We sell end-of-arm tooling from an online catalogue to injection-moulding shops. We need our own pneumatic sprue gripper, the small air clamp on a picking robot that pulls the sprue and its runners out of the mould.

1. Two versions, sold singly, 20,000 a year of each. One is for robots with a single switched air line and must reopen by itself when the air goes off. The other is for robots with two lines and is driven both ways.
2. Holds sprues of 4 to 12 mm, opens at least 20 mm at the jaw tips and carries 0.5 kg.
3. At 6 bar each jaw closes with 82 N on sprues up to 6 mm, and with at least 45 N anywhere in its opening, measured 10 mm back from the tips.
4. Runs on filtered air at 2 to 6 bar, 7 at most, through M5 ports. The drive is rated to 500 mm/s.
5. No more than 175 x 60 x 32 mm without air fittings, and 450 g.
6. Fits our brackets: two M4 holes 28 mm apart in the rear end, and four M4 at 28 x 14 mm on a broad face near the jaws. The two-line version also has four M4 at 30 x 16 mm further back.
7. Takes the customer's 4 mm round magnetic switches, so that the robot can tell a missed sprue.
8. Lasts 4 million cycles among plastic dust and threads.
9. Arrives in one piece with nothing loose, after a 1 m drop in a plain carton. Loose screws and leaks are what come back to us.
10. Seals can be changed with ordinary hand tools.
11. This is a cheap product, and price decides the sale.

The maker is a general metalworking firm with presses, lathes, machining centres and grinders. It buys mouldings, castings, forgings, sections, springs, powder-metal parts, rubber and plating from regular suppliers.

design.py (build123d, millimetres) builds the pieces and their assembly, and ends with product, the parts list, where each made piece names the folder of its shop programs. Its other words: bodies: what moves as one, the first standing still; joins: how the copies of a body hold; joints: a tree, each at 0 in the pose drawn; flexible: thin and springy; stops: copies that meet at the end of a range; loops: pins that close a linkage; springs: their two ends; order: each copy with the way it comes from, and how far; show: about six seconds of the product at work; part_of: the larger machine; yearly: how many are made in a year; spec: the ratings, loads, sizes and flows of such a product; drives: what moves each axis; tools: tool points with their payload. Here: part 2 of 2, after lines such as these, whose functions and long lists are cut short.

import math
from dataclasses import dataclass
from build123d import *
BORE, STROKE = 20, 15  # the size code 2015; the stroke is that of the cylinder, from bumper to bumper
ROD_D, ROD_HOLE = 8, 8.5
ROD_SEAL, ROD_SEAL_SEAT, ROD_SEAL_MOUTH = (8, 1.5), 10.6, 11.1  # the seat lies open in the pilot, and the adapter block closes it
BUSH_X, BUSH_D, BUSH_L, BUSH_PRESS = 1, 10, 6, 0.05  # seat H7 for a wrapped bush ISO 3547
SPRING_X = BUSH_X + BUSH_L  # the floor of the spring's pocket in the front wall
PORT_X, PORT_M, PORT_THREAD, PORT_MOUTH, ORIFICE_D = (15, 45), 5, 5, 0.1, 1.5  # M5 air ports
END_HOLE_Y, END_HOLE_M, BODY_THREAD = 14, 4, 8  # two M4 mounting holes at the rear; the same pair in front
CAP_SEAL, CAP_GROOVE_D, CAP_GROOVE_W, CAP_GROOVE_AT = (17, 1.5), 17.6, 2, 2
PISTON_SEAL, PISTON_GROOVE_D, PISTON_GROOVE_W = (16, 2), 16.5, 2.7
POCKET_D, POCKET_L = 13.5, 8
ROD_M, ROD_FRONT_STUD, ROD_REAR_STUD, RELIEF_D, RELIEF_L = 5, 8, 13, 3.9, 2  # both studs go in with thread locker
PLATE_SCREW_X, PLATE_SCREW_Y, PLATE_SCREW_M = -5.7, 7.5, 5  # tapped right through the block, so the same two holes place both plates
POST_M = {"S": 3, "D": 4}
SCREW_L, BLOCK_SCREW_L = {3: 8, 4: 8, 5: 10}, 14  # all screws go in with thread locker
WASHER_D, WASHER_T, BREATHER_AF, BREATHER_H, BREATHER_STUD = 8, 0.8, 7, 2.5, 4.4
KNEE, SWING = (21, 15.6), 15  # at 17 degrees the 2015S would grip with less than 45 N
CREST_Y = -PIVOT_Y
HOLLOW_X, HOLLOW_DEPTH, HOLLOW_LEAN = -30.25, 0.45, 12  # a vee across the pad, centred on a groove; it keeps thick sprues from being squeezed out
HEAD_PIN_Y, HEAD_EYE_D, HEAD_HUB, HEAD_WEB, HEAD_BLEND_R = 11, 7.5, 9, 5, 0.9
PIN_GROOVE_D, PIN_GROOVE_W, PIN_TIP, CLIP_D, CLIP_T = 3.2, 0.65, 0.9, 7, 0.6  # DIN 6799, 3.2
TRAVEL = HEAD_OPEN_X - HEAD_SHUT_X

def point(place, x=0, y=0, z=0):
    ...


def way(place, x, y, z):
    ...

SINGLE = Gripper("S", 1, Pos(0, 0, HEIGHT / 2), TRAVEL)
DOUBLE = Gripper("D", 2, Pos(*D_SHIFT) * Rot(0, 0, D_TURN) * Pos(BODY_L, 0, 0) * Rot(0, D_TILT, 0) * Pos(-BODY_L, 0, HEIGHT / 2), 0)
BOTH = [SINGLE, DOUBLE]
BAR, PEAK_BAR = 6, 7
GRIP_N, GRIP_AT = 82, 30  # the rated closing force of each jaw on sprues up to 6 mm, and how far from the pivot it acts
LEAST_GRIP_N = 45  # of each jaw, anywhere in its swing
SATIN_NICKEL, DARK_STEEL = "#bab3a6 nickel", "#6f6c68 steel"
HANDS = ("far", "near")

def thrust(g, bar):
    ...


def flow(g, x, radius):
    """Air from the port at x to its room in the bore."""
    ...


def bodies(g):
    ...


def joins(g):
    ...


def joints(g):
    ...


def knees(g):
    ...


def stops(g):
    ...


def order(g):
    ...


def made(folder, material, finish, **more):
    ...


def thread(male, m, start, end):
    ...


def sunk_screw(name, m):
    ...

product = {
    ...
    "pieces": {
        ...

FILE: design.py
        "Front bumper": made("front_bumper", "rubber NBR", "black rubber"),
        "Rear bumper": made("rear_bumper", "rubber NBR", "black rubber"),
        "Return spring": made("return_spring", "spring steel", "steel"),
        "Adapter block": made("adapter_block", "aluminium 6061-T6", "aluminium"),
        "Side plate S": made("side_plate_s", "steel DC01", SATIN_NICKEL),
        "Side plate D": made("side_plate_d", "steel DC01", SATIN_NICKEL),
        "Post S": made("post_s", "free-cutting steel 11SMnPb30", "nickel"),
        "Post D": made("post_d", "free-cutting steel 11SMnPb30", "nickel"),
        "Spacer S": made("spacer_s", "free-cutting steel 11SMnPb30", "nickel"),
        "Spacer D": made("spacer_d", "free-cutting steel 11SMnPb30", "nickel"),
        "Jaw": made("jaw", "cast steel", SATIN_NICKEL),
        "Rod head": made("rod_head", "sintered steel", "steel", threads=[thread(False, ROD_M, (HEAD_HUB / 2, 0, 0), (-HEAD_HUB / 2, 0, 0))]),
        "Riveted link": made("riveted_link", "steel C45", DARK_STEEL),
        "Clipped link": made("clipped_link", "steel C45", DARK_STEEL),
        "Link pin": made("link_pin", "case-hardening steel 16MnCr5", "steel", set=True),
        "Rod seal": {"bought": "ORING %gx%g" % ROD_SEAL, "material": "rubber NBR"},
        "Piston seal": {"bought": "ORING %gx%g" % PISTON_SEAL, "material": "rubber NBR"},
        "Cap seal": {"bought": "ORING %gx%g" % CAP_SEAL, "material": "rubber NBR"},
        "Rod bush": {"bought": f"wrapped bronze bush, PTFE-lined, ISO 3547 {ROD_D}x{BUSH_D}x{BUSH_L}", "material": "phosphor bronze", "finish": "bronze", "grams": 1.3},
        "Magnet ring": {"bought": "bonded ferrite ring magnet 19x15x3", "material": "ferrite", "finish": "#3a3230 plastic", "grams": 1.2},
        "Circlip": {"bought": "internal circlip DIN 472 21x1", "material": "spring steel", "finish": "blackened steel", "grams": 0.9, "flexible": True},
        "E-ring": {"bought": f"DIN6799 {PIN_GROOVE_D}", "finish": DARK_STEEL},
        "Breather": {"bought": "hexagon breather plug M5", "material": "brass", "finish": "nickel", "grams": 1.6,
                     "threads": [thread(True, PORT_M, (0, 0, 0), (0, 0, -BREATHER_STUD))]},
        "Breather washer": {"bought": "red fibre sealing washer 5x8x0.8", "material": "vulcanised fibre", "finish": "#b8402f plastic", "grams": 0.03},
        "Block screw": {"bought": f"low-head socket cap screw DIN 7984 M{END_HOLE_M}x{BLOCK_SCREW_L}", "material": "bolt steel 23MnB4", "finish": "blackened steel",
                        "threads": [thread(True, END_HOLE_M, (0, 0, 0), (0, 0, -BLOCK_SCREW_L))]},
        "Button screw": {"bought": f"ISO7380 M{POST_M['D']}x{SCREW_L[POST_M['D']]}", "finish": "stainless steel"},
        "Plate screw": sunk_screw("countersunk socket screw DIN 7991", PLATE_SCREW_M),
        "Centre screw": sunk_screw("countersunk socket screw DIN 7991", POST_M["D"]),
        "Cross screw": sunk_screw("countersunk cross-recess screw DIN 965", POST_M["S"]),
    },
    "bodies": {"frame": ["Body S-1", "Body D-1"], **bodies(SINGLE), **bodies(DOUBLE)},
    "joins": joins(SINGLE) + joins(DOUBLE),
    "joints": joints(SINGLE) + joints(DOUBLE),
    "loops": knees(SINGLE) + knees(DOUBLE),
    "stops": stops(SINGLE) + stops(DOUBLE),
    "springs": [{"copy": "Return spring-1", "from": ["frame", point(SINGLE.on_axis(SPRING_X))], "to": ["S piston", point(SINGLE.on_piston(POCKET_L))]}],
    # Ratings are for closing; the 2015D opens with 158 N, the 2015S by its spring
    "drives": [{"joint": f"{g.kind} piston", "by": [g.own("Body"), g.one("Piston")], "speed": 500,
                "rated": thrust(g, BAR), "peak": thrust(g, PEAK_BAR)} for g in BOTH],
    "tools": [{"on": g.several("Jaw", 2)[0], "at": point(g.jaws()[0], -GRIP_AT, CREST_Y + HOLLOW_DEPTH), "payload_kg": 0.5} for g in BOTH],
    "order": order(SINGLE) + order(DOUBLE),
    "show": [
        {"move": {"S piston": TRAVEL, "D piston": -TRAVEL}, "seconds": 1.5},
        {"move": {"S piston": 0, "D piston": -TRAVEL}, "seconds": 1},
        {"move": {"S piston": TRAVEL, "D piston": 0}, "seconds": 1},
        {"move": {"S piston": 0, "D piston": -TRAVEL}, "seconds": 1},
        {"move": {"S piston": 0, "D piston": 0}, "seconds": 1.5}],
    "spec": {
        "grams": 660,
        "mates": [["Body S-1", "M5"], ["Body D-1", "M5"]],
        "loads": [{"in": g.own("Body"), "bar": BAR} for g in BOTH] + [{"joint": f"{g.kind} piston", "newtons": thrust(g, BAR)} for g in BOTH]
                 + [{"on": jaw, "newtons": GRIP_N, "way": way(at, 0, 1, 0), "at": point(at, -GRIP_AT, CREST_Y + HOLLOW_DEPTH)}
                    for g in BOTH for jaw, at in zip(g.several("Jaw", 2), g.jaws())],
        "work": [{"drive": f"{g.kind} piston", "by": "fluid", "out": f"{g.kind} far jaw", "travel": SWING,
                  "newtons": len(HANDS) * LEAST_GRIP_N * GRIP_AT, "rated": thrust(g, BAR)} for g in BOTH],
        "flows": [flow(SINGLE, PORT_X[1], BORE / 2 - 1), flow(DOUBLE, PORT_X[1], BORE / 2 - 1), flow(DOUBLE, PORT_X[0], BORE / 2 - 0.5)],
    },
}
